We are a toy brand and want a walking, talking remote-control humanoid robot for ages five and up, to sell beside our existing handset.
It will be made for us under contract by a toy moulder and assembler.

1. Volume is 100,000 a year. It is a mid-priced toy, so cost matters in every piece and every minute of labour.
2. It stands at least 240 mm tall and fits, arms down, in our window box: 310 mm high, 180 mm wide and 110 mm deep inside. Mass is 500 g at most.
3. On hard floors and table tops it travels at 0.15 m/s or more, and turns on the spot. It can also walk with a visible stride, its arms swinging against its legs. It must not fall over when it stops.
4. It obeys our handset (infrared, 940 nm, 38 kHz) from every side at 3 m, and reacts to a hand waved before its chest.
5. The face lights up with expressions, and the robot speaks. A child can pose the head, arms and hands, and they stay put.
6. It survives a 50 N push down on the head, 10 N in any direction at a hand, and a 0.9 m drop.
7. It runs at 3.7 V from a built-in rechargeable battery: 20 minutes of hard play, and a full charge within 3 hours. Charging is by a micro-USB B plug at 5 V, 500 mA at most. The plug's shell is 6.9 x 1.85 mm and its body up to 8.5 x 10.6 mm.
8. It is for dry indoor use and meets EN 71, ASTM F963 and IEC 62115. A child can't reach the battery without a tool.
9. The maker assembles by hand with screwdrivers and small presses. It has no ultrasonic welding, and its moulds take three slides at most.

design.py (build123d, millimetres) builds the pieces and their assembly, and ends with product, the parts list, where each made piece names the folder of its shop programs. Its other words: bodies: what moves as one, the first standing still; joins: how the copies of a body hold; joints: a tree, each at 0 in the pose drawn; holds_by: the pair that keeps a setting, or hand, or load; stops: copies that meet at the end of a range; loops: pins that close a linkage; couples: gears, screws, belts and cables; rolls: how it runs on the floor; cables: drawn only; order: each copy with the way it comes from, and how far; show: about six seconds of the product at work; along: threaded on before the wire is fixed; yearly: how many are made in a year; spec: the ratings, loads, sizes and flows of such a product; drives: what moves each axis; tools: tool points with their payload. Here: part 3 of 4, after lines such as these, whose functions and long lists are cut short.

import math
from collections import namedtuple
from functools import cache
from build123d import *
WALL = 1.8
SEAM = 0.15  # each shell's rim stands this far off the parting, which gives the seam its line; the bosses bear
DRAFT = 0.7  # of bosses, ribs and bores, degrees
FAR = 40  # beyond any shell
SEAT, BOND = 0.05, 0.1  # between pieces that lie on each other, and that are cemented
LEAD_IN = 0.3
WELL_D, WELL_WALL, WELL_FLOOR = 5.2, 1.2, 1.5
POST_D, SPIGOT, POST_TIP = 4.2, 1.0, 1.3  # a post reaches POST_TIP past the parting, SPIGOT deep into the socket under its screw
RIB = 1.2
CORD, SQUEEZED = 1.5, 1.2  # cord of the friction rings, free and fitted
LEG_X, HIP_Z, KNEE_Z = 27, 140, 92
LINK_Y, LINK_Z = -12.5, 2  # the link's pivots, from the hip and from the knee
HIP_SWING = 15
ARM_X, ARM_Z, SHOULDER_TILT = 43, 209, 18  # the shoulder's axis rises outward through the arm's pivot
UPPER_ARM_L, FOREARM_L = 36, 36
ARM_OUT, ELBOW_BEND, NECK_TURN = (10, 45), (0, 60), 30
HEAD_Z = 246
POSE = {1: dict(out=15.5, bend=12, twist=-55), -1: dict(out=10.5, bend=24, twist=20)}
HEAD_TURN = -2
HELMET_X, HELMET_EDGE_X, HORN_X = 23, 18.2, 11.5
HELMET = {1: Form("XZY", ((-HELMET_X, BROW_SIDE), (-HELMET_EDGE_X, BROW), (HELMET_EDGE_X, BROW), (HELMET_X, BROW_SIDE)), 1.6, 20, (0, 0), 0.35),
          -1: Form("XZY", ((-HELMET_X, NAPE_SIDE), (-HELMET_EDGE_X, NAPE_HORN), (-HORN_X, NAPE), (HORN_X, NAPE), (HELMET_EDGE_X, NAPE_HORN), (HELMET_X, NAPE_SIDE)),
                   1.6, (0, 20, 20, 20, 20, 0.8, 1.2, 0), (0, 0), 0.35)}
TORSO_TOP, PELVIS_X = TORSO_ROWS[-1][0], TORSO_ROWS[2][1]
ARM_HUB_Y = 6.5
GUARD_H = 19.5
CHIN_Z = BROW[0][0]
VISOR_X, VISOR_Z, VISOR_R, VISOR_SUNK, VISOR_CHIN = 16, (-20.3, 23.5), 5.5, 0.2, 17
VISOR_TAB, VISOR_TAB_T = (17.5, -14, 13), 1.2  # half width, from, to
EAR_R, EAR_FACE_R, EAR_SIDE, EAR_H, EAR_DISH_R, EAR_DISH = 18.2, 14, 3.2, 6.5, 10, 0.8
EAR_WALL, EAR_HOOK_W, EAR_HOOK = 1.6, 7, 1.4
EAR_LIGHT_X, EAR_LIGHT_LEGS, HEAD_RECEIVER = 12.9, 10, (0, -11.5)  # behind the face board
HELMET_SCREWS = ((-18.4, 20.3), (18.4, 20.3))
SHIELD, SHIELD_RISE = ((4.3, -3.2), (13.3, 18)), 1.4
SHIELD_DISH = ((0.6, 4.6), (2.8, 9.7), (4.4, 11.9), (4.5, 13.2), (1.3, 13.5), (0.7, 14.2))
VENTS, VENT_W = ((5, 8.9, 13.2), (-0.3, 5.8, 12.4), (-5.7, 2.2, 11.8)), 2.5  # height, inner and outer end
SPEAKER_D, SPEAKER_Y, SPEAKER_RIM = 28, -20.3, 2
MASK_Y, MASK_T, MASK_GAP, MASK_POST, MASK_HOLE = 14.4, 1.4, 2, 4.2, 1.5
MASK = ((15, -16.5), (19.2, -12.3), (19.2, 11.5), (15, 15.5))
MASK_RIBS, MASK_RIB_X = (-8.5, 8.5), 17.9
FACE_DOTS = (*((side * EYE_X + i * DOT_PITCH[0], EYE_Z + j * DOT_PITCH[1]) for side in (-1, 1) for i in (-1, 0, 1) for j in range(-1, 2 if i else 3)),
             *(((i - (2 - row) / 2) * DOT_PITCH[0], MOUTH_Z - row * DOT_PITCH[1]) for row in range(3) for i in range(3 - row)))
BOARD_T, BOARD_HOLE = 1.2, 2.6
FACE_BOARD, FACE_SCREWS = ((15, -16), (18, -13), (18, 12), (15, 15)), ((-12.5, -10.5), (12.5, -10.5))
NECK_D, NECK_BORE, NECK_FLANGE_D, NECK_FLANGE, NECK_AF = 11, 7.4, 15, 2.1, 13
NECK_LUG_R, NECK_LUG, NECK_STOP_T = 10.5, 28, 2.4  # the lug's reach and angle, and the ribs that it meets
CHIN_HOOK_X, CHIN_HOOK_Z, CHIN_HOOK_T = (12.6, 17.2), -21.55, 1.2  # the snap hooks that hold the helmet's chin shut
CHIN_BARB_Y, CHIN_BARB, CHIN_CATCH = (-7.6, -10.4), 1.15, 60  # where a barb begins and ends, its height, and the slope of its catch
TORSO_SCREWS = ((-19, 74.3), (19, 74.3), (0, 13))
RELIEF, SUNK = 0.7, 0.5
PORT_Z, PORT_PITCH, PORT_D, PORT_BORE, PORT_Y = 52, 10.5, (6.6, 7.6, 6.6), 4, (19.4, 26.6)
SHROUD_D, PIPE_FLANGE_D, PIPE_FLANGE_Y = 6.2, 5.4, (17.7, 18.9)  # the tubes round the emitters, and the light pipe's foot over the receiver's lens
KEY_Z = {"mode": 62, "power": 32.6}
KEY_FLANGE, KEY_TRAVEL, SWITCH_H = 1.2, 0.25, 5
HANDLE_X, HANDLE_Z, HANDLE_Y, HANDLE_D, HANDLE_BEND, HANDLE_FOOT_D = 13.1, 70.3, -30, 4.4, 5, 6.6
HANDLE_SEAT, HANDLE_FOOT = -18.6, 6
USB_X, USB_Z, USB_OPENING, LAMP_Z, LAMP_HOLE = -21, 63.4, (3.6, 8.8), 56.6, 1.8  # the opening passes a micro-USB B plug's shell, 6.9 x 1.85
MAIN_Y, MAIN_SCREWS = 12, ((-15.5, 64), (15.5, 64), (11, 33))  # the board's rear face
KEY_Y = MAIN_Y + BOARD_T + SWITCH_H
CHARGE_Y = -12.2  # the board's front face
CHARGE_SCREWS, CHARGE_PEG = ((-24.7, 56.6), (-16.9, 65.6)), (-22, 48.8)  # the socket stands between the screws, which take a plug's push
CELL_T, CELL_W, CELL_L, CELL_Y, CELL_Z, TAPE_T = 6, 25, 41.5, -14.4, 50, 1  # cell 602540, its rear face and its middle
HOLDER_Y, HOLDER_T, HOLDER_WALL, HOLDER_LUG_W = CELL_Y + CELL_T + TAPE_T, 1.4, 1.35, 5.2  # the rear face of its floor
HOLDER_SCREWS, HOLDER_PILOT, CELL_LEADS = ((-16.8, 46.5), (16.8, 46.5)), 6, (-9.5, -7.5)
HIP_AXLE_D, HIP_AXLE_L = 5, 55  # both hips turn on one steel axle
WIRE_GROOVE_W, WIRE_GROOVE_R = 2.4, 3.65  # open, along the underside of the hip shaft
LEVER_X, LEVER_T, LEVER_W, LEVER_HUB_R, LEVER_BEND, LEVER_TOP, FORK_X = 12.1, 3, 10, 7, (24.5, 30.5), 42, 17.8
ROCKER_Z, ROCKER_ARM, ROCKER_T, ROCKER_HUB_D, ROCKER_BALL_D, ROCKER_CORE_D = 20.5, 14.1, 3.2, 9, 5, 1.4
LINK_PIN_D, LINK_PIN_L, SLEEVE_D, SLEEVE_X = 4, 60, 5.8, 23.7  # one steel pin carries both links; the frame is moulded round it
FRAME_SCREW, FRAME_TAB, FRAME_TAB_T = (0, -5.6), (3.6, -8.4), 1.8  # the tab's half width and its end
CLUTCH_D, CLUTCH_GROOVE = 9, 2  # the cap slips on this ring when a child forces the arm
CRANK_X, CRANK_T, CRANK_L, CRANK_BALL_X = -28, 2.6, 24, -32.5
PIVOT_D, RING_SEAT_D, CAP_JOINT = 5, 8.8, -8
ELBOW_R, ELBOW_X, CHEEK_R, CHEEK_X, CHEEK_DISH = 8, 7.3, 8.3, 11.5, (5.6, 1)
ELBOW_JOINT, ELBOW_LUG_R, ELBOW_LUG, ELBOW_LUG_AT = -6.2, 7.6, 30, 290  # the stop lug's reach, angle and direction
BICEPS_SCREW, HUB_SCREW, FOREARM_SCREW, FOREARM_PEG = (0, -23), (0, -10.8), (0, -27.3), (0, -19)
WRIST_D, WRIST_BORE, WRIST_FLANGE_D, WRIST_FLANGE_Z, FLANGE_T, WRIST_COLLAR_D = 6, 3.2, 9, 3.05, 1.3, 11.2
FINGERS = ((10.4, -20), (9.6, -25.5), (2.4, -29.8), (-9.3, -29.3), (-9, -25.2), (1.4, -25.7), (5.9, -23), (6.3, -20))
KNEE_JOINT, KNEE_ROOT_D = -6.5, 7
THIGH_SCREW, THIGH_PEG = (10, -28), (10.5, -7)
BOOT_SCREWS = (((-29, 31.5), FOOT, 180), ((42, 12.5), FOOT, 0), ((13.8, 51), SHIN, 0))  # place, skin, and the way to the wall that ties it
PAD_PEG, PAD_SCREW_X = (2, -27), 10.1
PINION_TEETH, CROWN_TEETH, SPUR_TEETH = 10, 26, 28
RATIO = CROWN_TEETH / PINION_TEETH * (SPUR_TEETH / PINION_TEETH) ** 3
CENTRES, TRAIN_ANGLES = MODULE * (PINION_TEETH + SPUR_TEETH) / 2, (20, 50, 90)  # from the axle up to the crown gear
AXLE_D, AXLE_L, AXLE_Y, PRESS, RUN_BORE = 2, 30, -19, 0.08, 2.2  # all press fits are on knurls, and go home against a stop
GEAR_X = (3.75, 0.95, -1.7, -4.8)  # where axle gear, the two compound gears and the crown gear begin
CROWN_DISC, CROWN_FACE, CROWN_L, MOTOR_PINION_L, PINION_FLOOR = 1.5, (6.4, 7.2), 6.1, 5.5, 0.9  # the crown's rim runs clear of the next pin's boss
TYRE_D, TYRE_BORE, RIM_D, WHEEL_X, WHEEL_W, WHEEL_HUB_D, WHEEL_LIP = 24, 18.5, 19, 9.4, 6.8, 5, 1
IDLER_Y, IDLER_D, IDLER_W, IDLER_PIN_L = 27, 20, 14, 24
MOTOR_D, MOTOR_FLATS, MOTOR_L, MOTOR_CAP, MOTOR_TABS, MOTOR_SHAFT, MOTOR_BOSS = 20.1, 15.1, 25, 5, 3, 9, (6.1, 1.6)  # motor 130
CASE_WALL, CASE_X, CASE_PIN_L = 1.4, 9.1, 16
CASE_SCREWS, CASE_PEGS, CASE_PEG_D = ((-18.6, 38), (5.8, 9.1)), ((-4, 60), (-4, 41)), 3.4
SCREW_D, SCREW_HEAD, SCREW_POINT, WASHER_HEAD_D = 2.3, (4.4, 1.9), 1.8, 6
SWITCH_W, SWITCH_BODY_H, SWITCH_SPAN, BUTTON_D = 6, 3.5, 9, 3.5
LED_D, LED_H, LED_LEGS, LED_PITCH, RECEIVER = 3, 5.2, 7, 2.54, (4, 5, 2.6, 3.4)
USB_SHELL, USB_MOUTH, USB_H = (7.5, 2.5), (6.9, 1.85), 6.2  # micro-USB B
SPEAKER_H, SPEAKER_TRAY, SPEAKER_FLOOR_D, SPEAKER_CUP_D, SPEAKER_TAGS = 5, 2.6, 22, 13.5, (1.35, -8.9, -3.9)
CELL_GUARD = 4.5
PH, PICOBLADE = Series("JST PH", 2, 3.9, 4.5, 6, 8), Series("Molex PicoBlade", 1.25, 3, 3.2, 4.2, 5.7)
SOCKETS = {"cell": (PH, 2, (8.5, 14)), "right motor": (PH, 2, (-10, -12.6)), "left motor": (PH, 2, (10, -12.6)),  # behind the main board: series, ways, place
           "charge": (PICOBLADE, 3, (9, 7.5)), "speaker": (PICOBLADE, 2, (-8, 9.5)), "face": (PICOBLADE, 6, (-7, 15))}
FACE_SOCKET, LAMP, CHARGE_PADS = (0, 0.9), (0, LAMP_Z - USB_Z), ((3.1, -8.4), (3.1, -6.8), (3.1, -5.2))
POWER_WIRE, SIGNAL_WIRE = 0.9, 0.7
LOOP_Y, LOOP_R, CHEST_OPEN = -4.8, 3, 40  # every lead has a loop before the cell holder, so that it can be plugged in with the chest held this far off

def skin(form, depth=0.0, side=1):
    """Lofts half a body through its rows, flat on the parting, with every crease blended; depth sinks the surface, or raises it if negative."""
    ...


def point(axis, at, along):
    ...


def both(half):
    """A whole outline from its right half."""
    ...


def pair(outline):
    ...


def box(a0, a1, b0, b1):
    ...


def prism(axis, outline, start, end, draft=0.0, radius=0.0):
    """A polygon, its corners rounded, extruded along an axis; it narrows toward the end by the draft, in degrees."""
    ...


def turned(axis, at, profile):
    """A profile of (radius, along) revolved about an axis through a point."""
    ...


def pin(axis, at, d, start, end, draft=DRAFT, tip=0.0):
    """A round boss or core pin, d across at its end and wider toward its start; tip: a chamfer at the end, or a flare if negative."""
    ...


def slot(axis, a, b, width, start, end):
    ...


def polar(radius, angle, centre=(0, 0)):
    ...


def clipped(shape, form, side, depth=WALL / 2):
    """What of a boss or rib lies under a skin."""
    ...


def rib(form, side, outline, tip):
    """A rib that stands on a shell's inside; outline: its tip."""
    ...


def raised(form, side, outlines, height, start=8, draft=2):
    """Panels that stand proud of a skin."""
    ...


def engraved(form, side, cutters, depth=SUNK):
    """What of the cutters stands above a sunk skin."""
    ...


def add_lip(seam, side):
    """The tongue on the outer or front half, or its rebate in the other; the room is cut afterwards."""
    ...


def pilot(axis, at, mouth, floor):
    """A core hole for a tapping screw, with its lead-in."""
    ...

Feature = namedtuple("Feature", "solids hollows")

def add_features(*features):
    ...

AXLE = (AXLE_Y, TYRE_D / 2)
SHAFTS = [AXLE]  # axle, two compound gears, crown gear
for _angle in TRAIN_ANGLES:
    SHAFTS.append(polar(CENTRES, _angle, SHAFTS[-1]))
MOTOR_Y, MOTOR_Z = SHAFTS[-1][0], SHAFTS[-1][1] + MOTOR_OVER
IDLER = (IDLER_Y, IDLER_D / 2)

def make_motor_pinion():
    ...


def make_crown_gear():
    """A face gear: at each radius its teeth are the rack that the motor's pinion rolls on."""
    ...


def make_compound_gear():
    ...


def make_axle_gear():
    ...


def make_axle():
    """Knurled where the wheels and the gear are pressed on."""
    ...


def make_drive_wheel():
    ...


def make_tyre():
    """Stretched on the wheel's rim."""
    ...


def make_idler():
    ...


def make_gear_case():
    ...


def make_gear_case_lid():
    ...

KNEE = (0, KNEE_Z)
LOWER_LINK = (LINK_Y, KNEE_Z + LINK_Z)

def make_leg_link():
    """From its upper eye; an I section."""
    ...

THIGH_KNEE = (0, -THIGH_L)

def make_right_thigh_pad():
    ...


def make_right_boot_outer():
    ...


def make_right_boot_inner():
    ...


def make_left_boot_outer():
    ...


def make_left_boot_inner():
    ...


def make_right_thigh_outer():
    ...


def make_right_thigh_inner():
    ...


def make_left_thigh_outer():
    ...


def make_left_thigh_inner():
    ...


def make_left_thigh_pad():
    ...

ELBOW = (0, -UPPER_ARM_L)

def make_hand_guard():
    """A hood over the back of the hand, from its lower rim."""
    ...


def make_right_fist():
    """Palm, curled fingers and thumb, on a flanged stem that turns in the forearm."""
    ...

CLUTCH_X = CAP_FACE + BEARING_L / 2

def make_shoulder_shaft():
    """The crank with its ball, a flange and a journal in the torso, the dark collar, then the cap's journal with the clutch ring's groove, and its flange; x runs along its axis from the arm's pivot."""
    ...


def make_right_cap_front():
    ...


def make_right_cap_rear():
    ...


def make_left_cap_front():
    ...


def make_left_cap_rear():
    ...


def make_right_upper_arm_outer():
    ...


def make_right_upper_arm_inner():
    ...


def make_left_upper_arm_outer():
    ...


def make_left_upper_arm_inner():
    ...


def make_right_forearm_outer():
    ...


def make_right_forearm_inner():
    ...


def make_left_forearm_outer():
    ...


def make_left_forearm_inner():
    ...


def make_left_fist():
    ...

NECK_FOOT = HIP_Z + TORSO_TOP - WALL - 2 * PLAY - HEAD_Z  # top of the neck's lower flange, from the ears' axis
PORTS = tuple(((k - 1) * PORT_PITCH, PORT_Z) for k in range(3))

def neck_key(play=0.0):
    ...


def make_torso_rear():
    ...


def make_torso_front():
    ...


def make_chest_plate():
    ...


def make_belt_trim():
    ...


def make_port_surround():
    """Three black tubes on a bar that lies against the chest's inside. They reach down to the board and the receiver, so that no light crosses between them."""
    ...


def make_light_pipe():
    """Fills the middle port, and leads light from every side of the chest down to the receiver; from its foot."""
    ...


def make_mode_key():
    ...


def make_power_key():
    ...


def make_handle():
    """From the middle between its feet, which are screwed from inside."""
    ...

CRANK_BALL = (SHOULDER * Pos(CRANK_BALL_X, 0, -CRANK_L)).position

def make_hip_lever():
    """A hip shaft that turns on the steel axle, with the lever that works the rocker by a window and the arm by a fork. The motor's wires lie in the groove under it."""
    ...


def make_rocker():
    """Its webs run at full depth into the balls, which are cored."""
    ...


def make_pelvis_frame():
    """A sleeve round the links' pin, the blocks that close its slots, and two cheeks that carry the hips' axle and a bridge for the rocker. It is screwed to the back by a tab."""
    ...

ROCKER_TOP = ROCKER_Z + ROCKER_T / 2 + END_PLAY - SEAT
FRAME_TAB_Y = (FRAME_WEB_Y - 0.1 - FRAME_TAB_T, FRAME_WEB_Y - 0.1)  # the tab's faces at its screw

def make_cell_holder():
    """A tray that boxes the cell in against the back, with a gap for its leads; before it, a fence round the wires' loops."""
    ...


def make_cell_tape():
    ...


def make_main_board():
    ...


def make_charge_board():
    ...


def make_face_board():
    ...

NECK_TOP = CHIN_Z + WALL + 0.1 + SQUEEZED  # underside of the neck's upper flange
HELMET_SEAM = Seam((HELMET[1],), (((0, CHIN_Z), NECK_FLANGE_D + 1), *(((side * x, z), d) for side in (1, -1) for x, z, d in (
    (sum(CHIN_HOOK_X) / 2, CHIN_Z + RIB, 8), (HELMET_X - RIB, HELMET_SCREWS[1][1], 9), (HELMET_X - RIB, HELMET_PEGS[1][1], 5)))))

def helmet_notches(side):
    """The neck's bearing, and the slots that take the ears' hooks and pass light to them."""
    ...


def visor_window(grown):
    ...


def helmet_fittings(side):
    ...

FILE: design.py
def chin_hooks():
    """Arms that reach from the front half's chin into the rear half; the sloped catches let go under a firm pull."""
    (catch, tip), top, low = CHIN_BARB_Y, CHIN_HOOK_Z + CHIN_HOOK_T, CHIN_HOOK_Z - CHIN_BARB
    crest = catch - CHIN_BARB / math.tan(math.radians(CHIN_CATCH))
    arm = ((VISOR_CHIN + 2.5, top + 0.27), (tip, top), (tip, CHIN_HOOK_Z), (crest - 0.4, low), (crest, low), (catch, CHIN_HOOK_Z), (SEAM, CHIN_HOOK_Z), (SEAM, CHIN_Z + 1.3), (VISOR_CHIN - 3, CHIN_Z + WALL), (VISOR_CHIN + 2.5, top - 0.2))
    return [prism("X", arm, -FAR, FAR) & prism("Y", outline, VISOR_CHIN + 3, tip - 1, 0.55) for outline in pair(box(*CHIN_HOOK_X, CHIN_Z - 1, top + 2))]


def chin_windows():
    inner, outer = CHIN_HOOK_X
    return [prism("Z", outline, CHIN_Z - FAR / 2, CHIN_HOOK_Z + 0.4, DRAFT) for outline in pair(box(inner - 0.5, outer + 0.5, CHIN_BARB_Y[1] - 0.7, CHIN_BARB_Y[0] + 0.1))]

def make_helmet_front():
    form, side, edge = HELMET[1], 1, HELMET_X - 0.6
    guides = [solid for z in MASK_RIBS for outline in pair(box(MASK_RIB_X, edge, z - RIB / 2, z + RIB / 2)) for solid in rib(form, side, outline, MASK_Y - 0.5)]
    steps = [solid for z in MASK_RIBS for outline in pair(box(MASK_RIB_X + 0.2, edge, z - 2, z + 2)) for solid in rib(form, side, outline, MASK_Y + MASK_T)]
    with BuildPart() as half:
        add(skin(form, 0, side))
        add_lip(HELMET_SEAM, side)
        add([skin(form, WALL, side), visor_window(0.25), *helmet_notches(side)], mode=Mode.SUBTRACT)
        add_features(*helmet_fittings(side), Feature(guides + steps + chin_hooks(), []))
    return half.part


def make_helmet_rear():
    form, side, r = HELMET[-1], -1, SPEAKER_D / 2
    seat = clipped(turned("Y", (0, 0), [(r - 1, -FAR), (r + 1.7, -FAR), (r + 1.35, SPEAKER_Y + 1.8), (r + 0.4, SPEAKER_Y + 1.8), (r + 0.1, SPEAKER_Y + 1.4), (r + 0.1, SPEAKER_Y), (r - 0.7, SPEAKER_Y)]), form, side)
    vents = [slot("Y", (s * (inner + VENT_W / 2), z), (s * (outer - VENT_W / 2), z), VENT_W, -FAR, SPEAKER_Y - 3) for z, inner, outer in VENTS for s in (1, -1)]
    stops = [solid for outline in pair(box(NECK_STOP_X, NECK_STOP_X + NECK_STOP_T, CHIN_Z + 1, NECK_TOP + NECK_FLANGE)) for solid in rib(form, side, outline, NECK_STOP_Y)]
    with BuildPart() as half:
        add(skin(form, 0, side))
        add(raised(form, side, [both(SHIELD)], SHIELD_RISE, 20, 4))
        add(engraved(form, side, [prism("Y", both(SHIELD_DISH), -32, -24, 1)], SUNK - SHIELD_RISE), mode=Mode.SUBTRACT)
        add_lip(HELMET_SEAM, side)
        add([skin(form, WALL, side), *vents, *helmet_notches(side), *chin_windows()], mode=Mode.SUBTRACT)
        add_features(*helmet_fittings(side), Feature(seat + stops, []))
    return half.part


NECK_STOP_X, NECK_STOP_Y = polar(NECK_LUG_R, -90 + NECK_LUG / 2 + NECK_TURN)[0], -6.5  # the ribs that the neck's lug meets


def make_visor():
    form, back = HELMET[1], WALL + SEAT + VISOR_TAB_T
    with BuildPart() as visor:
        add(visor_window(0.15) & skin(form, VISOR_SUNK))
        add(prism("Y", box(-VISOR_TAB[0], VISOR_TAB[0], *VISOR_TAB[1:]), 10, 30, DRAFT) & skin(form, WALL + SEAT))
        add([skin(form, back), prism("X", box(0, VISOR_CHIN, CHIN_Z, VISOR_TAB[1] - 1), -FAR, FAR)], mode=Mode.SUBTRACT)
    return visor.part


def make_ear_pod():
    """A cup with a dished face, from its rim; two hooks reach behind the helmet's wall."""
    inner, wall = EAR_R - EAR_WALL, WALL + 0.55
    with BuildPart() as pod:
        with BuildSketch(Plane.XZ):
            Polygon((EAR_R, 0), (EAR_R - 0.1, EAR_SIDE), (EAR_FACE_R, EAR_H), (EAR_DISH_R + 0.5, EAR_H), (EAR_DISH_R, EAR_H - EAR_DISH), (0, EAR_H - 0.1), (0, EAR_H - 0.1 - EAR_WALL),
                    (EAR_DISH_R + 0.8, EAR_H - EAR_DISH - EAR_WALL), (EAR_FACE_R - 0.2, EAR_H - EAR_DISH - EAR_WALL + 0.3), (inner - 0.1, EAR_SIDE - 0.8), (inner, 0), align=None)
        revolve(axis=Axis.Z)
        for side in (1, -1):
            leg, toe = EAR_R - 0.45, EAR_R + EAR_HOOK
            hook = ((inner - 0.35, EAR_SIDE - 0.2), (leg - 0.05, EAR_SIDE - 0.2), (leg - 0.05, -wall), (toe - LEAD_IN, -wall), (toe, -wall - LEAD_IN), (toe, -wall - RIB), (inner - 0.2, -wall - RIB))
            add(prism("X", tuple((side * y, z) for y, z in hook), -EAR_HOOK_W / 2, EAR_HOOK_W / 2))
    return pod.part


def make_face_mask():
    """One hole for each dot; the face board is screwed to its back."""
    with BuildPart() as mask:
        with BuildSketch():
            Polygon(*both(MASK), align=None)
            with Locations(*FACE_DOTS):
                Circle(MASK_HOLE / 2, mode=Mode.SUBTRACT)
            with Locations(*((side * (MASK_RIB_X - 0.2 + 2), z) for side in (1, -1) for z in MASK_RIBS)):
                Rectangle(4, RIB + 0.2, mode=Mode.SUBTRACT)
        extrude(amount=MASK_T)
        for at in FACE_SCREWS:
            add([pin("Z", at, POST_D + 0.4, MASK_T / 2, end) for end in (-MASK_GAP, MASK_POST)])
            add(pilot("Z", at, -MASK_GAP, MASK_POST + 1), mode=Mode.SUBTRACT)
    return mask.part


def make_neck():
    """Keyed in the torso by its hexagon; the helmet turns on the round above it, as far as the lug lets it. From the ears' axis."""
    floor, tube, flange = NECK_FOOT, NECK_D / 2, NECK_FLANGE_D / 2
    with BuildPart() as neck:
        with BuildSketch(Plane.XZ):
            Polygon((0, floor - NECK_FLANGE - 0.3), (flange + 1.5, floor - NECK_FLANGE), (flange + 1.5, floor - 0.12), (tube, floor), (tube, NECK_TOP), (flange, NECK_TOP + 0.08),
                    (flange, NECK_TOP + NECK_FLANGE - 0.3), (0, NECK_TOP + NECK_FLANGE), align=None)
        revolve(axis=Axis.Z)
        half, tip = polar(NECK_LUG_R, NECK_LUG / 2 - 90)
        add([prism("Z", neck_key(), floor - 0.5, CHIN_Z), prism("Y", box(-half - 0.1, half + 0.1, NECK_TOP + 0.02, NECK_TOP + NECK_FLANGE - 0.22), -tube + 0.5, tip, 1)])
        add(pin("Z", (0, 0), NECK_BORE, floor - NECK_FLANGE - 1, NECK_TOP + NECK_FLANGE + 1), mode=Mode.SUBTRACT)
    return neck.part


# ================================================================ Bought parts
LOW, HIGH = (Align.CENTER, Align.CENTER, Align.MIN), (Align.CENTER, Align.CENTER, Align.MAX)


def make_screw(length, flange=0):
    """A pan-head tapping screw with a cross recess."""
    shank, (head, high) = SCREW_D / 2, SCREW_HEAD
    with BuildPart() as screw:
        with BuildSketch(Plane.XZ):
            Polygon((0, -length), (0.25, -length), (shank, SCREW_POINT - length), (shank, 0), (head / 2, 0), (head / 2, 1.1), (head / 3, high), (0, high), align=None)
        revolve(axis=Axis.Z)
        if flange:
            Cylinder(flange / 2, 0.5, align=LOW)
        with Locations((0, 0, high)):
            Box(2.3, 0.5, 2, mode=Mode.SUBTRACT)
            Box(0.5, 2.3, 2, mode=Mode.SUBTRACT)
    return screw.part


def make_pin(length, d=AXLE_D):
    with BuildPart() as dowel_pin:
        Cylinder(d / 2, length, align=LOW)
        chamfer(dowel_pin.edges().filter_by(GeomType.CIRCLE), d / 10)
    return dowel_pin.part


def make_o_ring(inside):
    with BuildPart() as ring:
        Torus((inside + CORD) / 2, CORD / 2)
    return ring.part


MOTOR_TAG_X = 0.33 * MOTOR_D


def make_motor():
    with BuildPart() as motor:
        for less, top, length in ((0, 0, MOTOR_L - MOTOR_CAP), (1, MOTOR_CAP - MOTOR_L, MOTOR_CAP)):  # can and end cap
            with BuildSketch(Plane.XY.offset(top)):
                Circle((MOTOR_D - less) / 2)
                Rectangle(MOTOR_D, MOTOR_FLATS - less, mode=Mode.INTERSECT)
            extrude(amount=-length)
        fillet(motor.faces().sort_by(Axis.Z)[-1].edges(), 0.9)
        Cylinder(MOTOR_BOSS[0] / 2, MOTOR_BOSS[1], align=LOW)
        Cylinder(AXLE_D / 2 + 0.02, 2 * MOTOR_BOSS[1] + 2, mode=Mode.SUBTRACT)
        with Locations((0, 0, -MOTOR_L)):
            Cylinder(MOTOR_BOSS[0] / 2, MOTOR_TABS / 2, align=HIGH)
            with GridLocations(2 * MOTOR_TAG_X, 0, 2, 1):
                Box(0.4, 2, MOTOR_TABS, align=HIGH)
    return motor.part


def make_motor_shaft():
    with BuildPart() as shaft:
        with Locations((0, 0, MOTOR_SHAFT)):
            Cylinder(AXLE_D / 2, MOTOR_SHAFT + MOTOR_BOSS[1] + 0.9, align=HIGH)
        chamfer(shaft.edges().group_by(Axis.Z)[-1], 0.2)
    return shaft.part


def make_capacitor():
    """A ceramic disc whose leads lie across the motor's terminals."""
    with BuildPart() as capacitor:
        Cylinder(0.25, 2 * MOTOR_TAG_X - 0.4, rotation=(0, 90, 0))
        with Locations((0, 0, -1.6)):
            Cylinder(2.2, 2, rotation=(90, 0, 0))
        fillet([edge for edge in capacitor.edges().filter_by(GeomType.CIRCLE) if edge.radius > 2], 0.6)
    return capacitor.part


def make_cell():
    with BuildPart() as cell:
        with Locations((-CELL_GUARD / 2, 0, 0)):
            Box(CELL_L - CELL_GUARD, CELL_W, CELL_T, align=LOW)
        fillet(cell.edges().filter_by(Axis.X), 0.3 * CELL_T)
    return cell.part


def make_cell_guard():
    """The cell's protection board, under tape."""
    with BuildPart() as guard:
        with Locations(((CELL_L - CELL_GUARD) / 2, 0, CELL_T / 2)):
            Box(CELL_GUARD, CELL_W - 1.5, CELL_T - 1.4)
        fillet(guard.faces().sort_by(Axis.X)[-1].edges(), 0.5)
    return guard.part


def make_speaker():
    """Gasket, basket, magnet and solder tags."""
    rim, mouth, floor, cup, (tag_x, tag_y, tag_z) = SPEAKER_D / 2, SPEAKER_D / 2 - SPEAKER_RIM, SPEAKER_FLOOR_D / 2, SPEAKER_CUP_D / 2, SPEAKER_TAGS
    with BuildPart() as speaker:
        with BuildSketch(Plane.XZ):
            Polygon((0, -SPEAKER_TRAY), (floor, -SPEAKER_TRAY), (mouth - 0.8, -0.6), (mouth, -0.6), (mouth, 0), (rim, 0), (rim, -1.1), (mouth - 0.3, -1.1), (floor + 0.4, -SPEAKER_TRAY - 0.5),
                    (cup, -SPEAKER_TRAY - 0.5), (cup, 0.4 - SPEAKER_H), (cup - 0.4, -SPEAKER_H), (0, -SPEAKER_H), align=None)
        revolve(axis=Axis.Z)
        with PolarLocations((floor + cup) / 2, 6):
            Hole(1.1)
        with Locations((0, tag_y, tag_z)):
            Box(4 * tag_x, 3, 1, align=LOW)
    return speaker.part


def make_speaker_cone():
    mouth, coil, low = SPEAKER_D / 2 - SPEAKER_RIM - 0.02, 0.36 * SPEAKER_CUP_D, 0.6 - SPEAKER_TRAY
    film = ((mouth, -0.6), (mouth - 1, -0.6), (mouth - 1.8, -0.4), (mouth - 2.7, -0.6), (coil, low), (coil / 2, low + 1.1), (0, low + 1.1))
    with BuildPart() as cone:
        with BuildSketch(Plane.XZ):
            Polygon(*film, *((r, z + 0.25) for r, z in film[::-1]), align=None)
        revolve(axis=Axis.Z)
    return cone.part


def make_switch():
    with BuildPart() as body:
        Box(SWITCH_W, SWITCH_W, SWITCH_BODY_H, align=LOW)
        with GridLocations(0, 4.5, 1, 2):
            Box(SWITCH_SPAN, 0.7, 0.3, align=LOW)
        with Locations((0, 0, SWITCH_BODY_H)):
            Hole(BUTTON_D / 2 + 0.1, 0.8 + KEY_TRAVEL)
    return body.part


def make_switch_button():
    with BuildPart() as button:
        with Locations((0, 0, SWITCH_H)):
            Cylinder(BUTTON_D / 2, SWITCH_H - SWITCH_BODY_H + 0.8, align=HIGH)
        chamfer(button.faces().sort_by(Axis.Z)[-1].edges(), 0.15)
    return button.part


def make_emitter():
    """A 3 mm diode on its legs, from the board's face."""
    with BuildPart() as diode:
        with GridLocations(LED_PITCH, 0, 2, 1):
            Box(0.5, 0.5, LED_LEGS, align=LOW)
        with Locations((0, 0, LED_LEGS)):
            Cylinder(LED_D / 2 + 0.4, 1, align=LOW)
            Cylinder(LED_D / 2, LED_H, align=LOW)
        fillet(diode.faces().sort_by(Axis.Z)[-1].edges(), LED_D / 2 - 0.15)
    return diode.part


def make_ear_light():
    """A 3 mm diode whose legs are bent, so that it shines along x; from the board's face."""
    bend, reach = LED_PITCH / 2, Plane.YZ.offset(LED_PITCH / 2).shift_origin((LED_PITCH / 2, 0, EAR_LIGHT_LEGS))
    with BuildPart() as diode:
        with GridLocations(0, LED_PITCH, 1, 2):
            Box(0.5, 0.5, EAR_LIGHT_LEGS + 0.25, align=LOW)
            with Locations((bend / 2, 0, EAR_LIGHT_LEGS)):
                Box(bend, 0.5, 0.5)
        with Locations(reach):
            Cylinder(LED_D / 2 + 0.4, 1, align=LOW)
            Cylinder(LED_D / 2, LED_H, align=LOW)
        fillet(diode.faces().sort_by(Axis.X)[-1].edges(), LED_D / 2 - 0.15)
    return diode.part


def make_receiver():
    width, length, height, lens = RECEIVER
    with BuildPart() as receiver:
        Box(width, length, height, align=LOW)
        with GridLocations(0, LED_PITCH, 1, 2):
            Box(width + 3, 0.5, 0.3, align=LOW)
        Cylinder(lens / 2, height + lens / 2, align=LOW)
        fillet(receiver.faces().sort_by(Axis.Z)[-1].edges(), lens / 2 - 0.3)
    return receiver.part


def make_usb_socket():
    """Upright micro-USB B: shell and tongue."""
    with BuildPart() as usb:
        for (long, wide), floor, mode in ((USB_SHELL, 0, Mode.ADD), (USB_MOUTH, 1.4, Mode.SUBTRACT)):
            with BuildSketch(Plane.XY.offset(floor)):
                Polygon((-wide / 2, -long / 2), (wide / 10, -long / 2), (wide / 2, 0.75 - long / 2), (wide / 2, long / 2 - 0.75), (wide / 10, long / 2), (-wide / 2, long / 2), align=None)
            extrude(amount=USB_H - floor, mode=mode)
        with Locations((-0.3, 0, 0)):
            Box(0.6, 5, USB_H - 1.2, align=LOW)
    return usb.part


def plug_body(series, ways, play):
    """A plug's housing, with the rib that keys it."""
    length, width = series.pitch * (ways - 1) + series.ends - 1 + play, series.width - 1.2 + play
    with BuildPart(mode=Mode.PRIVATE) as body:
        with Locations((0, 0, 1.2)):
            Box(length, width, series.mated - 1.2, align=LOW)
            with Locations((0, width / 2, 0)):
                Box(1 + play, 1.2, series.mated - 1.2, align=LOW)
    return body.part


def make_socket(series, ways):
    with BuildPart() as header:
        Box(series.pitch * (ways - 1) + series.ends, series.width, series.height, align=LOW)
        add(plug_body(series, ways, -0.04), mode=Mode.SUBTRACT)
    return header.part


def make_plug(series, ways):
    with BuildPart() as plug:
        add(plug_body(series, ways, 0))
        with Locations((0, 0, series.mated)):
            Box(series.pitch * (ways - 1) + series.ends, series.width - 0.6, 0.8, align=HIGH)  # the lip that a finger pulls
    return plug.part


# ================================================================ Where everything stands; side 1 is the right
SIDES = {1: "right", -1: "left"}
FRONT, BACK, ACROSS = Plane((0, 0, 0), (-1, 0, 0), (0, 1, 0)).location, Plane.XZ.location, Plane.YZ.location  # a piece's z points forward, back or to the right
PELVIS, HEAD = Pos(0, 0, HIP_Z), Pos(0, 0, HEAD_Z) * Rot(0, 0, HEAD_TURN)
FOOT_AT = {side: Pos(side * LEG_X, 0, 0) for side in SIDES}
THIGH_AT = {side: Pos(side * LEG_X, 0, HIP_Z) for side in SIDES}
CAP_AT = {side: Pos(side * ARM_X, 0, ARM_Z) * Rot(0, -side * SHOULDER_TILT, 0) for side in SIDES}
ARM_AT = {side: Pos(side * ARM_X, 0, ARM_Z) * Rot(0, -side * POSE[side]["out"], 0) for side in SIDES}
FOREARM_AT = {side: ARM_AT[side] * Pos(0, 0, -UPPER_ARM_L) * Rot(POSE[side]["bend"], 0, 0) for side in SIDES}
HAND_AT = {side: FOREARM_AT[side] * Pos(0, 0, -FOREARM_L) * Rot(0, 0, side * POSE[side]["twist"]) for side in SIDES}
HALF_TURN = {1: Location(), -1: Rot(0, 0, 180)}  # for the pieces that serve both sides
MOTOR_AT = {side: FOOT_AT[side] * Pos(0, MOTOR_Y, MOTOR_Z) * Rot(0, 0, 90) * Rot(180, 0, 0) for side in SIDES}
MAIN_AT, CHARGE_AT = PELVIS * Pos(0, MAIN_Y, PORT_Z) * FRONT, PELVIS * Pos(USB_X, CHARGE_Y, USB_Z) * BACK
FACE_Y = MASK_Y - MASK_GAP - BOARD_T
FACE_AT, SPEAKER_AT = HEAD * Pos(0, FACE_Y, 0) * FRONT, HEAD * Pos(0, SPEAKER_Y, 0) * BACK
CELL_AT = PELVIS * Plane((0, CELL_Y, CELL_Z), (0, 0, 1), (0, 1, 0)).location
SOCKET_AT = {**{name: MAIN_AT * Pos(*at) * Rot(0, 180, 0) for name, (*_, at) in SOCKETS.items()}, "face board": FACE_AT * Pos(*FACE_SOCKET) * Rot(0, 180, 0)}

PHASES = [0]  # where each gear of the train has a tooth, so that they mesh
for _angle in TRAIN_ANGLES:
    _spur = PHASES[-1]
    PHASES.append(_angle + 180 - (180 - (_angle - _spur) * SPUR_TEETH) / PINION_TEETH)
ROTOR_PHASE = 180 + ((PHASES[-1] - 90) * CROWN_TEETH + 180) / PINION_TEETH


def facing(axis, at, along, way):
    """A place whose z points along an axis, or against it."""
    return Plane(point(axis, at, along), z_dir=point(axis, (0, 0), way)).location


def gear_at(side, k):
    return FOOT_AT[side] * Pos(GEAR_X[k], *SHAFTS[k]) * ACROSS * Rot(0, 0, PHASES[k])


def from_inside(frame, side, places, joint=-POST_TIP):
    return [frame * facing("X", at, side * (joint - WELL_FLOOR), -side) for at in places]


def from_behind(frame, places, joint=-POST_TIP):
    return [frame * facing("Y", at, joint - WELL_FLOOR, -1) for at in places]


LINK_PIN_AT = facing("X", (LINK_Y, LINK_Z), -LINK_PIN_L / 2, 1)
SCREWS = {"torso": from_behind(PELVIS, TORSO_SCREWS), "helmet": from_behind(HEAD, HELMET_SCREWS),
          "handle": [PELVIS * facing("Y", (side * HANDLE_X, HANDLE_Z), HANDLE_SEAT + WELL_FLOOR, 1) for side in SIDES]}
for _side, _name in SIDES.items():
    SCREWS |= {f"{_name} gear case": from_inside(FOOT_AT[_side], 1, CASE_SCREWS),
               f"{_name} boot": from_inside(FOOT_AT[_side], _side, [at for at, *_ in BOOT_SCREWS]),
               f"{_name} thigh": from_inside(THIGH_AT[_side], _side, [THIGH_SCREW]) + from_inside(THIGH_AT[_side], _side, [THIGH_KNEE], KNEE_JOINT),
               f"{_name} shoulder": from_behind(CAP_AT[_side], [(0, 0)], CAP_JOINT),
               f"{_name} upper arm": from_inside(ARM_AT[_side], _side, [HUB_SCREW, BICEPS_SCREW]) + from_inside(ARM_AT[_side], _side, [ELBOW], ELBOW_JOINT),
               f"{_name} forearm": from_inside(FOREARM_AT[_side], _side, [FOREARM_SCREW])}
BOARD_SCREWS = {"main": [PELVIS * facing("Y", at, MAIN_Y, -1) for at in MAIN_SCREWS], "charge": [PELVIS * facing("Y", at, CHARGE_Y, 1) for at in CHARGE_SCREWS],
                "face": [HEAD * facing("Y", at, FACE_Y, -1) for at in FACE_SCREWS], "cell": [PELVIS * facing("Y", at, HOLDER_Y + HOLDER_T, 1) for at in HOLDER_SCREWS],
                "frame": [PELVIS * facing("Y", FRAME_SCREW, FRAME_TAB_Y[1], 1)]}

if __name__ == "__main__":
    wheel, tyre, compound, gear_pin = make_drive_wheel(), make_tyre(), make_compound_gear(), make_pin(CASE_PIN_L)
    screw, board_screw, arm_ring, ear = make_screw(8), make_screw(6), make_o_ring(PIVOT_D), make_ear_pod()
    assembly = Compound(children=[
        PELVIS * make_torso_rear(),  # Torso rear-1
        PELVIS * make_torso_front(),  # Torso front-1
        PELVIS * make_chest_plate(),  # Chest plate-1
        PELVIS * make_belt_trim(),  # Belt trim-1
        PELVIS * make_port_surround(),  # Port surround-1
        PELVIS * facing("Y", PORTS[1], PIPE_FLANGE_Y[0], 1) * make_light_pipe(),  # Light pipe-1
        PELVIS * Pos(0, KEY_Y, KEY_Z["mode"]) * FRONT * make_mode_key(),  # Mode key-1
        PELVIS * Pos(0, KEY_Y, KEY_Z["power"]) * FRONT * make_power_key(),  # Power key-1
        PELVIS * Pos(0, HANDLE_SEAT, HANDLE_Z) * make_handle(),  # Handle-1
        PELVIS * make_pelvis_frame(),  # Pelvis frame-1
        PELVIS * LINK_PIN_AT * make_pin(LINK_PIN_L, LINK_PIN_D),  # Link pin-1
        PELVIS * facing("X", (0, 0), -HIP_AXLE_L / 2, 1) * make_pin(HIP_AXLE_L, HIP_AXLE_D),  # Hip axle-1
        PELVIS * Pos(0, 0, ROCKER_Z) * make_rocker(),  # Rocker-1
        PELVIS * Pos(0, 0, ROCKER_TOP) * make_screw(5, WASHER_HEAD_D),  # Rocker screw-1
        *[PELVIS * HALF_TURN[side] * make_hip_lever() for side in SIDES],  # Hip lever
        *[CAP_AT[side] * HALF_TURN[side] * make_shoulder_shaft() for side in SIDES],  # Shoulder shaft
        MAIN_AT * make_main_board(),  # Main board-1
        *[MAIN_AT * Pos(0, z - PORT_Z, BOARD_T) * make_switch() for z in KEY_Z.values()],  # Switch
        *[MAIN_AT * Pos(0, z - PORT_Z, BOARD_T) * make_switch_button() for z in KEY_Z.values()],  # Switch button
        *[MAIN_AT * Pos(side * PORT_PITCH, 0, BOARD_T) * make_emitter() for side in SIDES],  # Infrared emitter
        MAIN_AT * Pos(0, 0, BOARD_T) * make_receiver(),  # Infrared receiver-1
        *[SOCKET_AT[name] * make_socket(PH, 2) for name in ("right motor", "left motor", "cell")],  # Power socket
        *[SOCKET_AT[name] * make_plug(PH, 2) for name in ("right motor", "left motor", "cell")],  # Power plug
        SOCKET_AT["charge"] * make_socket(PICOBLADE, 3),  # Charge socket-1
        SOCKET_AT["charge"] * make_plug(PICOBLADE, 3),  # Charge plug-1
        SOCKET_AT["speaker"] * make_socket(PICOBLADE, 2),  # Speaker socket-1
        SOCKET_AT["speaker"] * make_plug(PICOBLADE, 2),  # Speaker plug-1
        *[SOCKET_AT[name] * make_socket(PICOBLADE, 6) for name in ("face", "face board")],  # Face socket
        *[SOCKET_AT[name] * make_plug(PICOBLADE, 6) for name in ("face", "face board")],  # Face plug
        CHARGE_AT * make_charge_board(),  # Charge board-1
        CHARGE_AT * Pos(0, 0, BOARD_T) * make_usb_socket(),  # USB socket-1
        CELL_AT * make_cell(),  # Cell-1
        CELL_AT * make_cell_guard(),  # Cell guard-1
        CELL_AT * Pos(-CELL_GUARD / 2, 0, CELL_T) * make_cell_tape(),  # Cell tape-1
        PELVIS * make_cell_holder(),  # Cell holder-1
        Pos(0, 0, HEAD_Z) * make_neck(),  # Neck-1
        HEAD * Pos(0, 0, (CHIN_Z + WALL + NECK_TOP) / 2) * make_o_ring(NECK_D),  # Neck ring-1
        HEAD * make_helmet_rear(),  # Helmet rear-1
        HEAD * make_helmet_front(),  # Helmet front-1
        HEAD * make_visor(),  # Visor-1
        *[HEAD * HALF_TURN[side] * Pos(HELMET_X + SEAT, 0, 0) * Rot(0, 90, 0) * ear for side in SIDES],  # Ear pod
        HEAD * Pos(0, MASK_Y, 0) * FRONT * make_face_mask(),  # Face mask-1
        FACE_AT * make_face_board(),  # Face board-1
        FACE_AT * Pos(*HEAD_RECEIVER) * Rot(0, 180, 0) * make_receiver(),  # Infrared receiver-2
        *[FACE_AT * Rot(0, 180, 0) * HALF_TURN[side] * Pos(EAR_LIGHT_X, 0) * make_ear_light() for side in SIDES],  # Ear light
        SPEAKER_AT * make_speaker(),  # Speaker-1
        SPEAKER_AT * make_speaker_cone(),  # Speaker cone-1
        CAP_AT[1] * make_right_cap_front(),  # Right cap front-1
        CAP_AT[1] * make_right_cap_rear(),  # Right cap rear-1
        CAP_AT[-1] * make_left_cap_front(),  # Left cap front-1
        CAP_AT[-1] * make_left_cap_rear(),  # Left cap rear-1
        ARM_AT[1] * make_right_upper_arm_outer(),  # Right upper arm outer-1
        ARM_AT[1] * make_right_upper_arm_inner(),  # Right upper arm inner-1
        ARM_AT[-1] * make_left_upper_arm_outer(),  # Left upper arm outer-1
        ARM_AT[-1] * make_left_upper_arm_inner(),  # Left upper arm inner-1
        FOREARM_AT[1] * make_right_forearm_outer(),  # Right forearm outer-1
        FOREARM_AT[1] * make_right_forearm_inner(),  # Right forearm inner-1
        FOREARM_AT[-1] * make_left_forearm_outer(),  # Left forearm outer-1
        FOREARM_AT[-1] * make_left_forearm_inner(),  # Left forearm inner-1
        *[HAND_AT[side] * HALF_TURN[side] * Pos(0, 0, -GUARD_H) * make_hand_guard() for side in SIDES],  # Hand guard
        HAND_AT[1] * make_right_fist(),  # Right fist-1
        HAND_AT[-1] * make_left_fist(),  # Left fist-1
        *[CAP_AT[side] * facing("X", (0, 0), side * CLUTCH_X, 1) * make_o_ring(CLUTCH_D) for side in SIDES],  # Clutch ring
        *[CAP_AT[side] * facing("Y", (0, 0), ARM_HUB_Y + SQUEEZED / 2, 1) * arm_ring for side in SIDES],  # Shoulder ring
        *[ARM_AT[side] * facing("X", ELBOW, side * (ELBOW_X + SQUEEZED / 2), 1) * arm_ring for side in SIDES],  # Elbow ring
        *[HAND_AT[side] * Pos(0, 0, (WALL + WRIST_FLANGE_Z) / 2) * make_o_ring(WRIST_D) for side in SIDES],  # Wrist ring
        THIGH_AT[1] * make_right_thigh_outer(),  # Right thigh outer-1
        THIGH_AT[1] * make_right_thigh_inner(),  # Right thigh inner-1
        THIGH_AT[-1] * make_left_thigh_outer(),  # Left thigh outer-1
        THIGH_AT[-1] * make_left_thigh_inner(),  # Left thigh inner-1
        THIGH_AT[1] * make_right_thigh_pad(),  # Right thigh pad-1
        THIGH_AT[-1] * make_left_thigh_pad(),  # Left thigh pad-1
        *[THIGH_AT[side] * facing("X", (0, 0), side * PAD_SCREW_X, side) * make_screw(8) for side in SIDES],  # Hip screw
        *[THIGH_AT[side] * Pos(0, LINK_Y, LINK_Z) * make_leg_link() for side in SIDES],  # Leg link
        FOOT_AT[1] * make_right_boot_outer(),  # Right boot outer-1
        FOOT_AT[1] * make_right_boot_inner(),  # Right boot inner-1
        FOOT_AT[-1] * make_left_boot_outer(),  # Left boot outer-1
        FOOT_AT[-1] * make_left_boot_inner(),  # Left boot inner-1
        *[FOOT_AT[side] * make_gear_case() for side in SIDES],  # Gear case
        *[FOOT_AT[side] * make_gear_case_lid() for side in SIDES],  # Gear case lid
        *[MOTOR_AT[side] * make_motor() for side in SIDES],  # Motor
        *[MOTOR_AT[side] * make_motor_shaft() for side in SIDES],  # Motor shaft
        *[MOTOR_AT[side] * Pos(0, 0, 0.6 - MOTOR_L - MOTOR_TABS) * make_capacitor() for side in SIDES],  # Motor capacitor
        *[FOOT_AT[side] * Pos(0, MOTOR_Y, MOTOR_Z - MOTOR_SHAFT - PINION_FLOOR) * Rot(0, 0, ROTOR_PHASE) * make_motor_pinion() for side in SIDES],  # Motor pinion
        *[gear_at(side, 3) * make_crown_gear() for side in SIDES],  # Crown gear
        *[gear_at(side, k) * compound for k in (1, 2) for side in SIDES],  # Compound gear
        *[gear_at(side, 0) * make_axle_gear() for side in SIDES],  # Axle gear
        *[FOOT_AT[side] * facing("X", at, -CASE_PIN_L / 2, 1) * gear_pin for side in SIDES for at in SHAFTS[1:]],  # Gear pin
        *[FOOT_AT[side] * facing("X", AXLE, 0, 1) * make_axle() for side in SIDES],  # Axle
        *[FOOT_AT[side] * facing("X", AXLE, way * WHEEL_X, way) * wheel for way in SIDES for side in SIDES],  # Drive wheel
        *[FOOT_AT[side] * facing("X", AXLE, way * (WHEEL_X + WHEEL_LIP), way) * tyre for way in SIDES for side in SIDES],  # Tyre
        *[FOOT_AT[side] * facing("X", IDLER, 0, 1) * make_idler() for side in SIDES],  # Idler
        *[FOOT_AT[side] * facing("X", IDLER, -IDLER_PIN_L / 2, 1) * make_pin(IDLER_PIN_L) for side in SIDES],  # Idler pin
        *[place * screw for places in SCREWS.values() for place in places],  # Screw
        *[place * board_screw for places in BOARD_SCREWS.values() for place in places],  # Board screw
    ])


# ================================================================ The product
X, Y, Z = [1, 0, 0], [0, 1, 0], [0, 0, 1]


def spot(frame, *local):
    return [round(v, 3) for v in (frame * Pos(*local)).position]


def heading(frame, *local):
    return [round(v, 5) for v in (frame * Pos(*local)).position - frame.position]


def numbered(name, groups):
    """The copies' names, group by group."""
    keys = [key for key, places in groups.items() for _ in places]
    return {key: [f"{name}-{k + 1}" for k, other in enumerate(keys) if other == key] for key in groups}


SCREW, BOARD_SCREW = numbered("Screw", SCREWS), numbered("Board screw", BOARD_SCREWS)


def made(finish, *names, material="ABS"):
    return {name: {"folder": name.lower().replace(" ", "_"), "material": material, "finish": finish} for name in names}


def bought(name, material, finish, grams, **more):
    return {"bought": name, "material": material, "finish": finish, "grams": grams, **more}


def connector(name, series, ways, grams):
    return {f"{name} {part}": bought(f"{series.name} {part}, {ways} ways", "PA6", "white plastic", grams) for part in ("socket", "plug")}


def hinge(name, on, moves, at, axis, **more):
    return {"name": name, "type": "hinge", "on": on, "moves": moves, "at": at, "axis": axis, **more}


def put(copies, way=None, travel=30):
    return {"put": copies if isinstance(copies, list) else [copies], **({"from": way, "travel": travel} if way else {})}


def group(name, *steps):
    return {"group": name, "steps": list(steps)}


def against(way):
    return [-v for v in way]

def wire(d, colour, start, *points, end):
    """start, end: (body, frame, x, y) of a terminal whose z points along the lead; points: (body, place) between them, with the wire's direction where that is set."""
    ends = [(body, Vector(spot(frame, x, y, 0)), Vector(heading(frame, 0, 0, 1))) for body, frame, x, y in (start, end)]
    route = [ends[0][:2], *((body, Vector(place)) for body, place, *_ in points), ends[1][:2]]
    ways = [Vector(*way).normalized() if way else ((b - a).normalized() + (c - b).normalized()).normalized()
            for (_, a), (_, b), (_, c), (_, _, *way) in zip(route, route[1:], route[2:], points)]
    return {"d": d, "finish": f"{colour} plastic",
            "through": [[body, [round(v, 2) for v in place], [round(v, 3) for v in way]] for (body, place), way in zip(route, [ends[0][2], *ways, -ends[1][2]])]}


def contact(socket_name, k, body="torso"):
    """Where wire k leaves a plug."""
    series, ways, _ = SOCKETS[socket_name.removesuffix(" board")]
    return body, SOCKET_AT[socket_name] * Pos(0, 0, series.mated), (k - (ways - 1) / 2) * series.pitch, 0


def in_torso(*places):
    """Each is x, y, z, and perhaps a direction."""
    return [("torso", spot(PELVIS, x, y, z), *way) for x, y, z, *way in places]


def in_head(*places):
    return [("head", spot(HEAD, *place)) for place in places]


def service_loop(x, start, turn, plug, radius=LOOP_R):
    """Along the cell holder from the height start, round at the height turn, and back to a plug's contact."""
    way, (plug_x, plug_y, plug_z), front = math.copysign(1, turn - start), spot(plug[1], plug[2], 0, 0), LOOP_Y + 2 * radius
    bend, going, coming, last, aside = turn - way * radius, (0, 0, way), (0, 0, -way), plug_z - HIP_Z + way * (plug_y - front), abs(plug_x - x)
    return in_torso((x, LOOP_Y, start, going), (x, LOOP_Y, bend, going), (x, LOOP_Y + radius, turn, Y), (x, front, bend, coming),
                    *([(x, front, last + way * (aside + 2 * LOOP_R), coming)] if aside > 0.1 else []), (plug_x, front, last, coming))


def motor_wire(side, k):
    """Up the shin, before the knee's post and up the thigh. The plug passes the thigh's empty socket; then the wires are laid in the hip shaft's groove, and the shaft goes in."""
    boot_, thigh_, apart, plug = f"{SIDES[side]} boot", f"{SIDES[side]} thigh", side * (0.5 - k) * 1.1, contact(f"{SIDES[side]} motor", k)
    groove, inward, x, lane = -WIRE_GROOVE_R - POWER_WIRE / 2 - 0.2, (-side, 0, 0), spot(plug[1], plug[2], 0, 0)[0], side * (9.7 + apart)
    return wire(POWER_WIRE, ("red", "black")[k], (boot_, MOTOR_AT[side] * Pos(0, 0, -MOTOR_L - MOTOR_TABS) * Rot(180, 0, 0), (2 * k - 1) * MOTOR_TAG_X, 0),
                *((boot_, spot(FOOT_AT[side], side * apart, y, z)) for y, z in ((0, KNEE_Z - 9), (5.2, KNEE_Z - 1), (3, KNEE_Z + 8))),
                *((thigh_, spot(THIGH_AT[side], side * out, y + apart, z), *way) for out, y, z, *way in (
                    (apart - 2, 2, -31), (2, 1, -18), (2, 0, groove - 4.5, Z), (-2.5, 0, groove, inward), (LEVER_X + 2.4 - LEG_X, 0, groove, inward), (LEVER_X - 0.3 - LEG_X, 0.3, -5.8, (-side, 0.5, -0.8)))),
                *in_torso((lane, 4, -6.6, Y), (lane, 8.6, -1, Z), (lane, 9.2 + apart, 14), (x, 7.5 + apart, 24), (x, 0.5, 31.5)), *service_loop(x, 40, 49, plug), end=plug)


def neck_wire(name, k, x, y, lane, first, start, radius=LOOP_R):
    """From the head down through the neck, at (x, y) in its bore, and by a loop to its plug on the main board."""
    plug = contact(name, k)
    return wire(SIGNAL_WIRE, "white" if k else "red", start, *in_head(first), *in_torso((x, y, TORSO_TOP + 4), (x, y, TORSO_TOP - 5, against(Z))), *service_loop(lane, 64, 38, plug, radius), end=plug)


def leg(side):
    """One leg's entries for the product."""
    name, Name, n, foot = SIDES[side], SIDES[side].capitalize(), (3 - side) // 2, FOOT_AT[side]
    out, inward, pins = [side, 0, 0], [-side, 0, 0], [f"Gear pin-{3 * n - k}" for k in range(3)]
    thigh_, boot_, wheels, link = (f"{name} {part}" for part in ("thigh", "boot", "wheels", "link"))
    train = {wheels: f"Axle gear-{n}", f"{name} third gear": f"Compound gear-{n}", f"{name} second gear": f"Compound gear-{n + 2}", f"{name} crown": f"Crown gear-{n}", f"{name} rotor": f"Motor pinion-{n}"}
    gears, lever = list(train), f"Hip lever-{n}"
    return {
        "bodies": {thigh_: [f"{Name} thigh outer-1", f"{Name} thigh inner-1", f"{Name} thigh pad-1", lever, f"Hip screw-{n}", *SCREW[thigh_]], link: [f"Leg link-{n}"],
                   boot_: [f"{Name} boot outer-1", f"{Name} boot inner-1", f"Gear case-{n}", f"Gear case lid-{n}", f"Motor-{n}", f"Motor capacitor-{n}", f"Idler pin-{n}", *pins, *SCREW[boot_], *SCREW[f"{name} gear case"]],
                   **{gear: [copy] for gear, copy in train.items()}, f"{name} rotor": [f"Motor pinion-{n}", f"Motor shaft-{n}"], f"{name} idler": [f"Idler-{n}"],
                   wheels: [f"Axle gear-{n}", f"Axle-{n}", *(f"{part}-{k}" for part in ("Drive wheel", "Tyre") for k in (n, n + 2))]},
        "joins": [[f"Motor pinion-{n}", f"Motor shaft-{n}", "press"], [f"Axle gear-{n}", f"Axle-{n}", "press"], [f"Motor capacitor-{n}", f"Motor-{n}", "solder"],
                  *([f"Drive wheel-{k}", other, "press"] for k in (n, n + 2) for other in (f"Axle-{n}", f"Tyre-{k}"))],
        "joints": [hinge(f"{name} hip", "torso", thigh_, spot(THIGH_AT[side], 0, 0, 0), X, **({"range": [-HIP_SWING, HIP_SWING], "holds_by": "load"} if side > 0 else {})),  # the feet move and hold the legs, by their gearing
                   hinge(f"{name} knee", thigh_, boot_, spot(foot, 0, *KNEE), X), hinge(link, "torso", link, spot(THIGH_AT[side], 0, LINK_Y, LINK_Z), X),
                   *(hinge(gear, boot_, gear, spot(foot, 0, *at), X) for gear, at in zip(gears, SHAFTS)),
                   hinge(gears[-1], boot_, gears[-1], spot(foot, 0, MOTOR_Y, MOTOR_Z), Z), hinge(f"{name} idler", boot_, f"{name} idler", spot(foot, 0, *IDLER), X)],
        "loops": [{"between": [link, boot_], "at": spot(foot, 0, *LOWER_LINK), "axis": X},
                  {"between": [thigh_, "rocker"], "type": "slot", "at": spot(PELVIS, side * ROCKER_ARM, 0, ROCKER_Z), "axis": X, "along": ball_way(side, ROCKER_SLIP)}],  # a ball between two flat cheeks
        "couples": [{"follows": fast, "drive": slow, "ratio": ratio, "between": [train[fast], train[slow]]}
                    for slow, fast, ratio in zip(gears, gears[1:], (*(-SPUR_TEETH / PINION_TEETH,) * 3, CROWN_TEETH / PINION_TEETH))],
        "drives": [{"joint": wheels, "by": [f"Motor-{n}", f"Motor shaft-{n}"], "rated": round(MOTOR_RATED * RATIO * EFFICIENCY, 3), "peak": round(MOTOR_PEAK * RATIO * EFFICIENCY, 3),
                    "speed": round(6 * MOTOR_RPM / RATIO), "brake": False}],
        "cables": [motor_wire(side, k) for k in range(2)],
        "order": [group(f"{name} motor", put([f"Motor-{n}", f"Motor shaft-{n}"]), put(f"Motor pinion-{n}", against(Z)), put(f"Motor capacitor-{n}", Z)),
                  group(f"{name} axle", put(f"Axle-{n}"), put(f"Axle gear-{n}", X)),
                  *(group(f"wheel {k}", put(f"Drive wheel-{k}"), put(f"Tyre-{k}", way)) for k, way in ((n, X), (n + 2, against(X)))),
                  group(f"{name} drive", put(f"Gear case-{n}"), *(put(copy, against(X), 40) for copy in (pins, f"@{name} axle", f"Compound gear-{n}", f"Compound gear-{n + 2}", f"@{name} motor", f"Crown gear-{n}",
                                                                                                     f"Gear case lid-{n}", SCREW[f"{name} gear case"], f"@wheel {n + 2}")), put(f"@wheel {n}", X)),
                  group(f"{name} leg", put(f"{Name} boot outer-1"), *(put(copy, inward, 50) for copy in (f"@{name} drive", f"Idler pin-{n}", f"Idler-{n}", f"Leg link-{n}", f"{Name} boot inner-1", SCREW[boot_])),
                        put(f"{Name} thigh outer-1", out, 40), put(f"{Name} thigh inner-1", inward, 40), put(SCREW[thigh_], inward), put(f"{Name} thigh pad-1", out),
                        put(lever, inward, 40), put(f"Hip screw-{n}", out))]}


def arm(side):
    """One arm's entries for the product."""
    name, Name, n, pose = SIDES[side], SIDES[side].capitalize(), (3 - side) // 2, POSE[side]
    shaft, shoulder, upper, fore, hand = (f"{name} {part}" for part in ("shoulder shaft", "shoulder", "upper arm", "forearm", "hand"))
    out, inward, up = heading(ARM_AT[side], side, 0, 0), heading(ARM_AT[side], -side, 0, 0), heading(HAND_AT[side], 0, 0, 1)
    lift, bend = [angle - pose["out"] for angle in ARM_OUT], [angle - pose["bend"] for angle in ELBOW_BEND]
    return {
        "bodies": {shaft: [f"Shoulder shaft-{n}", f"Clutch ring-{n}"], shoulder: [f"{Name} cap front-1", f"{Name} cap rear-1", f"Shoulder ring-{n}", *SCREW[shoulder]],
                   upper: [f"{Name} upper arm outer-1", f"{Name} upper arm inner-1", f"Elbow ring-{n}", *SCREW[upper]],
                   fore: [f"{Name} forearm outer-1", f"{Name} forearm inner-1", *SCREW[fore]], hand: [f"{Name} fist-1", f"Hand guard-{n}", f"Wrist ring-{n}"]},
        "joins": [[f"Hand guard-{n}", f"{Name} fist-1", "glue"]],
        "joints": [hinge(shoulder, "torso", shaft, spot(CAP_AT[side], 0, 0, 0), heading(CAP_AT[side], 1, 0, 0)),
                   hinge(f"{name} clutch", shaft, shoulder, spot(CAP_AT[side], 0, 0, 0), heading(CAP_AT[side], 1, 0, 0),  # the raised arm passes the ear, and turns all round
                         after={f"{name} arm raise": lift[1]}, holds_by=[f"Clutch ring-{n}", f"{Name} cap front-1"]),
                   hinge(f"{name} arm raise", shoulder, upper, spot(ARM_AT[side], 0, 0, 0), [0, -side, 0], range=lift, holds_by=[f"Shoulder ring-{n}", f"{Name} upper arm outer-1"]),
                   hinge(f"{name} elbow", upper, fore, spot(FOREARM_AT[side], 0, 0, 0), heading(ARM_AT[side], 1, 0, 0), range=bend, holds_by=[f"Elbow ring-{n}", f"{Name} forearm outer-1"]),
                   hinge(f"{name} wrist", fore, hand, spot(HAND_AT[side], 0, 0, 0), up, holds_by=[f"Wrist ring-{n}", f"{Name} forearm outer-1"])],
        "stops": [*({"joint": f"{name} arm raise", "at": at, "between": [f"{Name} upper arm {half}-1", f"{Name} cap front-1"]} for at, half in zip(lift, ("inner", "outer"))),
                  *({"joint": f"{name} elbow", "at": at, "between": [f"{Name} forearm inner-1", f"{Name} upper arm inner-1"]} for at in bend)],
        "loops": [{"between": [f"{name} thigh", shaft], "type": "slot", "at": spot(PELVIS, side * CRANK_BALL.X, 0, CRANK_BALL.Z), "axis": X, "along": ball_way(side, CRANK_SLIP)}],  # a ball between two flat cheeks
        "tools": [{"on": f"{Name} fist-1", "at": spot(HAND_AT[side], 0, 0, FINGERS[2][1]), "payload_kg": 0}],  # the fists are rigid, and carry nothing
        "order": [group(shaft, put(f"Shoulder shaft-{n}"), put(f"Clutch ring-{n}", heading(CAP_AT[side], side, 0, 0))),
                  group(hand, put(f"{Name} fist-1"), put(f"Hand guard-{n}", up), put(f"Wrist ring-{n}", up)),
                  group(f"{name} arm", put(f"{Name} forearm outer-1"), put(f"@{hand}", inward), put(f"{Name} forearm inner-1", inward), put(SCREW[fore], inward),
                        put(f"Elbow ring-{n}", out), put(f"{Name} upper arm outer-1", out), put(f"{Name} upper arm inner-1", inward), put(SCREW[upper], inward))]}


def shaft_step(side):
    """A shoulder shaft's ball is dropped into its fork, and the shaft is then swung back into its half bearing."""
    turn = {"at": spot(PELVIS, side * CRANK_BALL.X, 0, CRANK_BALL.Z), "axis": heading(CAP_AT[side], 1, 0, 0), "angle": -25}
    return {"put": [f"@{SIDES[side]} shoulder shaft"], "turn": turn, "path": [[0, 0, 9], [0, 40, 0]]}


def slip(height, arm_length, lean):
    """How far a ball slips inward and upward in the hip lever at full swing; its arm leans that far from upright toward the middle."""
    swing, rise = math.radians(HIP_SWING), 0.0
    for _ in range(20):
        back = arm_length - math.sqrt(arm_length ** 2 - ((height + rise) * math.sin(swing)) ** 2)
        rise = (height + back * math.cos(math.radians(lean))) / math.cos(swing) - height
    return back * math.sin(math.radians(lean)), rise


def ball_way(side, slipped):
    return [round(v, 4) for v in Vector(-side * slipped[0], 0, slipped[1]).normalized()]


ROCKER_SLIP, CRANK_SLIP = slip(ROCKER_Z, ROCKER_ARM, 90), slip(CRANK_BALL.Z, CRANK_L, SHOULDER_TILT)
MOTOR_RPM, MOTOR_RATED, MOTOR_PEAK, EFFICIENCY = 10000, 0.0007, 0.0014, 0.65  # the peak, in N m, is at the driver's limit of 0.6 A
LIMBS = [limb(side) for limb in (leg, arm) for side in SIDES]


def limbs(key):
    return [entry for limb in LIMBS for entry in limb.get(key, [])]


BLUE, BLACK, ORANGE, NATURAL = "#1552c8 plastic", "#1b1b1d plastic", "#f2701c plastic", "#f1efe6 plastic"
MOTOR, CELL = f"small brushed DC motor 130, 3.7 V, {MOTOR_RPM} rpm, knurled shaft", "lithium polymer pouch cell 602540, 3.7 V, 600 mAh, protected"
SPEAKER, SWITCH = "small loudspeaker 28 x 5, 8 ohm, 1 W", "tactile switch 6 x 6 x 5, surface mount, 1.6 N"
